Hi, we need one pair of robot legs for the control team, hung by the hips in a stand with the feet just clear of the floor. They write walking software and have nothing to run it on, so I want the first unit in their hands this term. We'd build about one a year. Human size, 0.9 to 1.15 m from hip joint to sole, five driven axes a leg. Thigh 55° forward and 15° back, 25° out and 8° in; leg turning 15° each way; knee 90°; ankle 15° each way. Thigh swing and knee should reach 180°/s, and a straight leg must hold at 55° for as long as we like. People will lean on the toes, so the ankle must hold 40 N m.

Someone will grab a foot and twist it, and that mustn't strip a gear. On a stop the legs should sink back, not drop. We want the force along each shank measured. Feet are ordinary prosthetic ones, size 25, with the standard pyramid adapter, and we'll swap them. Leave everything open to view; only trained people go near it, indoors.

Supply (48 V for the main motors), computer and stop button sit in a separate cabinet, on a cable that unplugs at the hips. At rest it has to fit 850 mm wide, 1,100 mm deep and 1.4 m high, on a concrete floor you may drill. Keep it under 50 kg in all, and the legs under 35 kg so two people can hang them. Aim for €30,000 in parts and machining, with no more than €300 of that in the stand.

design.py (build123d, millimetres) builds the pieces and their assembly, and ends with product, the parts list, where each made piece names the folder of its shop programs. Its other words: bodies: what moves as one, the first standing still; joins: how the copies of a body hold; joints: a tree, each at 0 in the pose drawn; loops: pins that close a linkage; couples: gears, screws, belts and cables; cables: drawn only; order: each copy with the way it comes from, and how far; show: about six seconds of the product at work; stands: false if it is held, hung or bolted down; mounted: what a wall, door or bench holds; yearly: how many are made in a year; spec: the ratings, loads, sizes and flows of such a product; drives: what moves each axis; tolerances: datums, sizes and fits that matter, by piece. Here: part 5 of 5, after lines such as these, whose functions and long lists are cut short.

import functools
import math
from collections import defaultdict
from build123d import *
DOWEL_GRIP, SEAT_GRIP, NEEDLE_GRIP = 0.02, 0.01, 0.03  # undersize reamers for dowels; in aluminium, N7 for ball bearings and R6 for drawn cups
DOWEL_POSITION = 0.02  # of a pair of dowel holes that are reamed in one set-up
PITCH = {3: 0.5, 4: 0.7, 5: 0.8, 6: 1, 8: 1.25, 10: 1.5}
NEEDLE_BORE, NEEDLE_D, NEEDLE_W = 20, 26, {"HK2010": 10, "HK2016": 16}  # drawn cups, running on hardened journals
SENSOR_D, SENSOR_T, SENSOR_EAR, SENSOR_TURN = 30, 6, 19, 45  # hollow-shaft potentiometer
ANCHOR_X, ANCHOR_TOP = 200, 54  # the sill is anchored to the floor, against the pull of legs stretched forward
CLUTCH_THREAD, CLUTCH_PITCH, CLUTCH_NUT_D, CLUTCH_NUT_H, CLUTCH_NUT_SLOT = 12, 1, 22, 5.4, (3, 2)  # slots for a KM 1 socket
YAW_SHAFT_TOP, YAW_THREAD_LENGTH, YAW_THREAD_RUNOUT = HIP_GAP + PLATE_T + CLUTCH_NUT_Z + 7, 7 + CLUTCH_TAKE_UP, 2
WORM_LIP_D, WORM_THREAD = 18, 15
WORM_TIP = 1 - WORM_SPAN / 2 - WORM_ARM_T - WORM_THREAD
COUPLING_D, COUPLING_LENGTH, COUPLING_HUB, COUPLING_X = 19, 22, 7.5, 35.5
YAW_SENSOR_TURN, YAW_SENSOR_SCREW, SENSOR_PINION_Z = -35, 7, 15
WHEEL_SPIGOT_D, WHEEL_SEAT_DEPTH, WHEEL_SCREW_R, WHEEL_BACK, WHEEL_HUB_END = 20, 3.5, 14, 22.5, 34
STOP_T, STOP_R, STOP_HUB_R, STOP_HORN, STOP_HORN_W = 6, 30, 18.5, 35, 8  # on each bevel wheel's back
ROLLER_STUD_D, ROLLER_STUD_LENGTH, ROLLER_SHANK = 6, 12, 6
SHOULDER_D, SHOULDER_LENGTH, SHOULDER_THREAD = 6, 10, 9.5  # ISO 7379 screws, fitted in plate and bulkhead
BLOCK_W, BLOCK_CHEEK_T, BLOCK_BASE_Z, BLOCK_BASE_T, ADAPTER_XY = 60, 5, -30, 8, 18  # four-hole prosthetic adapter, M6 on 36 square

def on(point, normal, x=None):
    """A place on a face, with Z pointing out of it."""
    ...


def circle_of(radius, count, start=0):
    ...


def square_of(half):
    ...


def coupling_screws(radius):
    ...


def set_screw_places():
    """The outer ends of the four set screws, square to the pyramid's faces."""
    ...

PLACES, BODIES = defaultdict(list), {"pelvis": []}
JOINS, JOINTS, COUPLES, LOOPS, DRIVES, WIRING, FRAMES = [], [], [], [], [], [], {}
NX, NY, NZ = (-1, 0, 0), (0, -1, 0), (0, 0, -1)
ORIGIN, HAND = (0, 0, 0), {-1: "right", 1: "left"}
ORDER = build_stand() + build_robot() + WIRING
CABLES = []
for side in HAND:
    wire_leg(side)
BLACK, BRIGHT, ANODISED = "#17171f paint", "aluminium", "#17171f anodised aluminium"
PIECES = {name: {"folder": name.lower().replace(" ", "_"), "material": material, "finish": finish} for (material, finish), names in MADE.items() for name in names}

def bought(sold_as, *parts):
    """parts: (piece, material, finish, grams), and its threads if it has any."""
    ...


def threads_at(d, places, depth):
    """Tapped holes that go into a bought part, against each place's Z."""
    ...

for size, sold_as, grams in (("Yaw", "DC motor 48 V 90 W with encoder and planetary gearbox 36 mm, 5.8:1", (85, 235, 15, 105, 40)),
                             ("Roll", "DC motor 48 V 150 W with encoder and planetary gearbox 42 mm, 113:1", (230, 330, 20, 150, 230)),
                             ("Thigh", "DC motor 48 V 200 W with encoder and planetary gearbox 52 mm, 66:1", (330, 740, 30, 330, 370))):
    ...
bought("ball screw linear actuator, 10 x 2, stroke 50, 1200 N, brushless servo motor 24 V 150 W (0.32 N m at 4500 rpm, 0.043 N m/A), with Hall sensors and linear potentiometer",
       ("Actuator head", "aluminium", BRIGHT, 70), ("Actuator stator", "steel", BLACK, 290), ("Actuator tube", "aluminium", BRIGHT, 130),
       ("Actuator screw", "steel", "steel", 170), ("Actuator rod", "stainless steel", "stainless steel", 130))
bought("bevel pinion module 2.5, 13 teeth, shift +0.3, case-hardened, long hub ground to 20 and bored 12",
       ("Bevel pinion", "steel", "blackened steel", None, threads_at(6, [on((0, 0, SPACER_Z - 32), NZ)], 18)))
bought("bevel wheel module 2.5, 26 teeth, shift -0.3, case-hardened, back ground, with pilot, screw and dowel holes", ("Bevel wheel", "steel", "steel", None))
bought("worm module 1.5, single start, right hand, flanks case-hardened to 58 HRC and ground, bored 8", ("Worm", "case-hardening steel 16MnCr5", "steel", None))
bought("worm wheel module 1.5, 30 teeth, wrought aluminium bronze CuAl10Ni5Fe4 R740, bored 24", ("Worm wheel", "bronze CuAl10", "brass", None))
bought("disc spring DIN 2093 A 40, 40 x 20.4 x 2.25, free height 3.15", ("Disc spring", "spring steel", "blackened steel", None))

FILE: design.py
bought("self-locking slotted shaft nut M12 x 1, 22 x 5.4", ("Clutch nut", "steel", "steel", None,
       [{"male": False, "d": CLUTCH_THREAD, "pitch": CLUTCH_PITCH, "from": [0, 0, 0], "to": [0, 0, CLUTCH_NUT_H]}]))
bought("miniature cam follower CFS 6, 12 x 7, stud M6, 2.1 kN static", ("Back-up roller", "steel", "steel", 4),
       ("Roller stud", "steel", "steel", 6, [{"male": True, "d": ROLLER_STUD_D, "pitch": PITCH[ROLLER_STUD_D], "from": [0, 0, -ROLLER_SHANK], "to": [0, 0, -ROLLER_STUD_LENGTH]}]))
bought("shim ring 22 x 27.8, from a set of 0.1 to 0.6 in steps of 0.05", ("Hub shim", "steel", "steel", None))
bought("self-adhesive microcellular polyurethane foam tape 8 x 2, 160 long", ("Steady lining", "foam", "black rubber", 1))
bought("Oldham coupling 19 x 22, bored 6 and 6, 1.7 N m, offset to 0.8", ("Oldham coupling", "aluminium", BLACK, 13, threads_at(3, coupling_screws(COUPLING_D / 2), 6.5)))
bought("shim ring 36 x 41.8, from a set of 0.1 to 0.7", ("Bearing shim", "steel", "steel", None))
bought("wedge anchor M10 x 130 for concrete", ("Floor anchor", "steel", "zinc steel", None, [{"male": True, "d": 10, "pitch": PITCH[10], "from": [0, 0, 10], "to": [0, 0, ANCHOR_TOP]}]))
for name, sold_as in (("7905", "angular contact ball bearing 7905, 25 x 42 x 9, 25 degrees, matched for pairs"), ("6902", "BEARING 6902"), ("F6902", "flanged ball bearing F6902, 15 x 28 x 7"),
                      ("F6900", "flanged ball bearing F6900, 10 x 22 x 6"), ("708", "angular contact ball bearing 708A, 8 x 22 x 7, 30 degrees")):
    bought(sold_as, *[(f"Bearing {name} {ring}", "steel", "steel", None) for ring in ("outer", "inner")])
for name, width in NEEDLE_W.items():
    bought(f"drawn cup needle bearing {name}, {NEEDLE_BORE} x {NEEDLE_D} x {width}", (f"Needle bearing {name}", "steel", "steel", round(1.2 * width)))
bought("hollow-shaft potentiometer 10k, up to 5 V, push-on hub for 15, with socket", ("Angle sensor hub", "acetal (POM)", "white plastic", 1),
       ("Angle sensor", "PBT-GF30", "black plastic", 8, threads_at(3, [on((s * SENSOR_EAR, 0, 0), NZ) for s in (-1, 1)], SENSOR_T - 0.5)))
bought("hollow-shaft potentiometer 10k, up to 5 V, push-on hub for 20, with socket", ("Roll sensor", "PBT-GF30", "black plastic", 10), ("Roll sensor hub", "acetal (POM)", "white plastic", 1.5))
bought("magnetic angle encoder 22 mm, 5 V, 6 mm shaft in ball bearings", ("Yaw sensor", "aluminium", BLACK, 14, threads_at(3, [on((0, s * YAW_SENSOR_SCREW, 0), NZ) for s in (-1, 1)], 8)),
       ("Yaw sensor shaft", "stainless steel", "stainless steel", 8))
bought("pylon load cell 2 kN for 30 mm tube, disc type, 3.3 V amplified", ("Disc load cell", "aluminium", BRIGHT, 150))
bought("pylon load cell 2 kN for 30 mm tube, sleeve type, 3.3 V amplified", ("Sleeve load cell", "aluminium", BRIGHT, 190))
bought("four-hole pyramid receiver, M6 on 36 square", ("Adapter plate", "aluminium", BRIGHT, 55, threads_at(6, [Pos(x, y, BLOCK_BASE_Z) for x, y in square_of(ADAPTER_XY)], 8)),
       ("Pyramid receiver", "aluminium", BLACK, 60, threads_at(8, [place * Pos(0, 0, 3) for place in set_screw_places()], 11)))
for leg, skin in (("Right", "#b98a5a rubber"), ("Left", "#e6dcae rubber")):
    bought(f"prosthetic foot size 25, {leg.lower()}, with pyramid, sock and shell", (f"{leg} foot pyramid", "titanium", "steel", 45), (f"{leg} keel", "carbon fibre", "black plastic", 230),
           (f"{leg} foot shell", "polyurethane", skin, 250), (f"{leg} sock", "fabric", "white fabric", 15))
for name, poles in (("Port", "3 poles of 13 A and 6 for signals"), ("Supply", "2 poles of 13 A and 3 for signals"), ("Cell", "3 poles for signals"), ("Knee", "narrow, 3 poles for signals")):
    bought(f"snap-in panel socket with pigtails, keyed, {poles}", (f"{name} socket", "PA6", "white plastic", 2))
    bought(f"latching cable plug with strain relief, keyed, {poles}", (f"{name} plug", "PA6", "white plastic", 2))
bought("latching cable plug with strain relief, keyed, 2 poles of 10 A and 4 for signals", ("Motor plug", "PA6", "black plastic", 2))
bought("latching miniature cable plug, keyed, 3 poles", ("Sensor plug", "PA6", "black plastic", 0.5))
bought("surface housing with cable clamps and two keyed D-sub sockets DD-50, 100 poles, 5 A a pole", ("Tether connector", "aluminium", BLACK, 90))
bought("grommet 15 x 20 for 6 mm sheet", ("Grommet", "rubber", "black rubber", None))
bought("ribbed push-in bushing 12 x 14 x 11, slit", ("Cable bush", "PA6", "black plastic", None))
bought("edge clip with cable tie, for edges of 3 to 6", ("Edge clip", "PA6", "black plastic", None))
bought("P-clip for 4 mm cable, M4", ("Lead clip", "PA6", "black plastic", None))
bought("cable tie 3.5 x 100", ("Cable tie", "PA6", "black plastic", None))
bought("cable tie 3.5 x 150", ("Tube tie", "PA6", "black plastic", None))
bought("in-line splice connector for 4 mm cable, 3 poles", ("Lead splice", "PA6", "#3a3fa8 plastic", 1))
bought("thermal gap pad 12 x 34 x 4.5, 3 W/mK, self-adhesive", ("Gap pad", "silicone", "grey rubber", 5))
bought("self-adhesive rating plate 58 x 50, blank", ("Rating plate", "aluminium", "#c9cccb paint", None))
bought("shoulder screw ISO 7379, 6 x 10, M5", ("Shoulder screw 6x10", "steel", "steel", None,
       [{"male": True, "d": 5, "pitch": PITCH[5], "from": [0, 0, -SHOULDER_LENGTH], "to": [0, 0, -SHOULDER_LENGTH - SHOULDER_THREAD]}]))
PIECES["Worm shaft"]["threads"] = [{"male": True, "d": 6, "pitch": PITCH[6], "from": [0, 0, WORM_TIP], "to": [0, 0, WORM_TIP + WORM_THREAD - 2]}]
PIECES["Yaw shaft"]["threads"] = [{"male": True, "d": CLUTCH_THREAD, "pitch": CLUTCH_PITCH, "from": [0, 0, YAW_SHAFT_TOP], "to": [0, 0, YAW_SHAFT_TOP - YAW_THREAD_LENGTH]}]
STANDARDS = {"Cap screw": "ISO4762", "Button screw": "ISO7380", "Countersunk screw": "ISO10642", "Set screw": "ISO4026", "Wood screw": "WOOD", "Dowel": "ISO2338", "Bolt": "ISO4017",
             "Nut": "ISO4032", "Lock nut": "ISO7040", "Washer": "ISO7089", "Clinch nut": "CLINCH", "Standoff": "STANDOFF", "Hardened dowel": "hardened dowel pin ISO 8734",
             "Spring pin": "slotted spring pin ISO 8752", "Key": "parallel key DIN 6885 A in tempered 42CrMo4,"}
for name in PLACES:
    if name not in PIECES:
        kind, _, size = name.rpartition(" ")
        PIECES[name] = {"bought": f"{STANDARDS[kind]} {size}", "finish": "blackened steel" if kind == "Cap screw" else "steel", **({"material": "steel"} if kind in ("Hardened dowel", "Spring pin", "Key") else {})}


def stride(leg, side, hip, knee, ankle, yaw=0, roll=0):
    return {f"{leg} hip pitch": -hip, f"{leg} knee": knee, f"{leg} ankle stroke": ankle, f"{leg} hip yaw": side * yaw, f"{leg} hip roll": -side * roll}


SHOW = [{"move": stride(leg, side, *phase), "seconds": seconds} for side, leg in HAND.items()
        for phase, seconds in (((55, 75, -12), 0.8), ((35, 15, 14), 0.7), ((0, 0, 0), 0.7))]
SHOW += [{"move": {**stride("right", -1, 22, 25, 0, 24, 22), **stride("left", 1, 22, 25, 0, 12, 18)}, "seconds": 1},
         {"move": {**stride("right", -1, 0, 0, 0), **stride("left", 1, 0, 0, 0)}, "seconds": 1}]

# The dowel holes of a stop plate and of its yoke are each reamed in one set-up on the mill; those on the pelvis are reamed through both pieces
STOP_DOWELS = [[x, y, STOP_T / 2] for x, y in circle_of(WHEEL_SCREW_R, 2)]
YOKE_DOWELS = [[0, 0, s * WHEEL_SCREW_R] for s in (-1, 1)]
TOLERANCES = {f"{joint} {piece}": {"features": [{"at": at, "d": d, "position": DOWEL_POSITION} for at in holes]}
              for joint in ("Hip", "Knee") for piece, holes, d in (("stop", STOP_DOWELS, 5 + DOWEL_GRIP), ("yoke", YOKE_DOWELS, 5 - DOWEL_GRIP))}
TOLERANCES["together"] = [[piece, "Pelvis plate"] for piece in ("Yaw housing", "Worm bracket")]

product = {
    "name": "Biomimetic robotic leg pair on its stand",
    "yearly": 1,
    "pieces": PIECES,
    "bodies": BODIES,
    "joins": JOINS,
    "joints": JOINTS,
    "loops": LOOPS,
    "couples": COUPLES,
    "drives": DRIVES,
    "cables": CABLES,
    "order": ORDER,
    "tolerances": TOLERANCES,
    "show": SHOW,
    "stands": False,
    "mounted": ["Sill-1", "Floor anchor-1", "Floor anchor-2"],
    "spec": {"grams": 38000, "volts": 48},
}
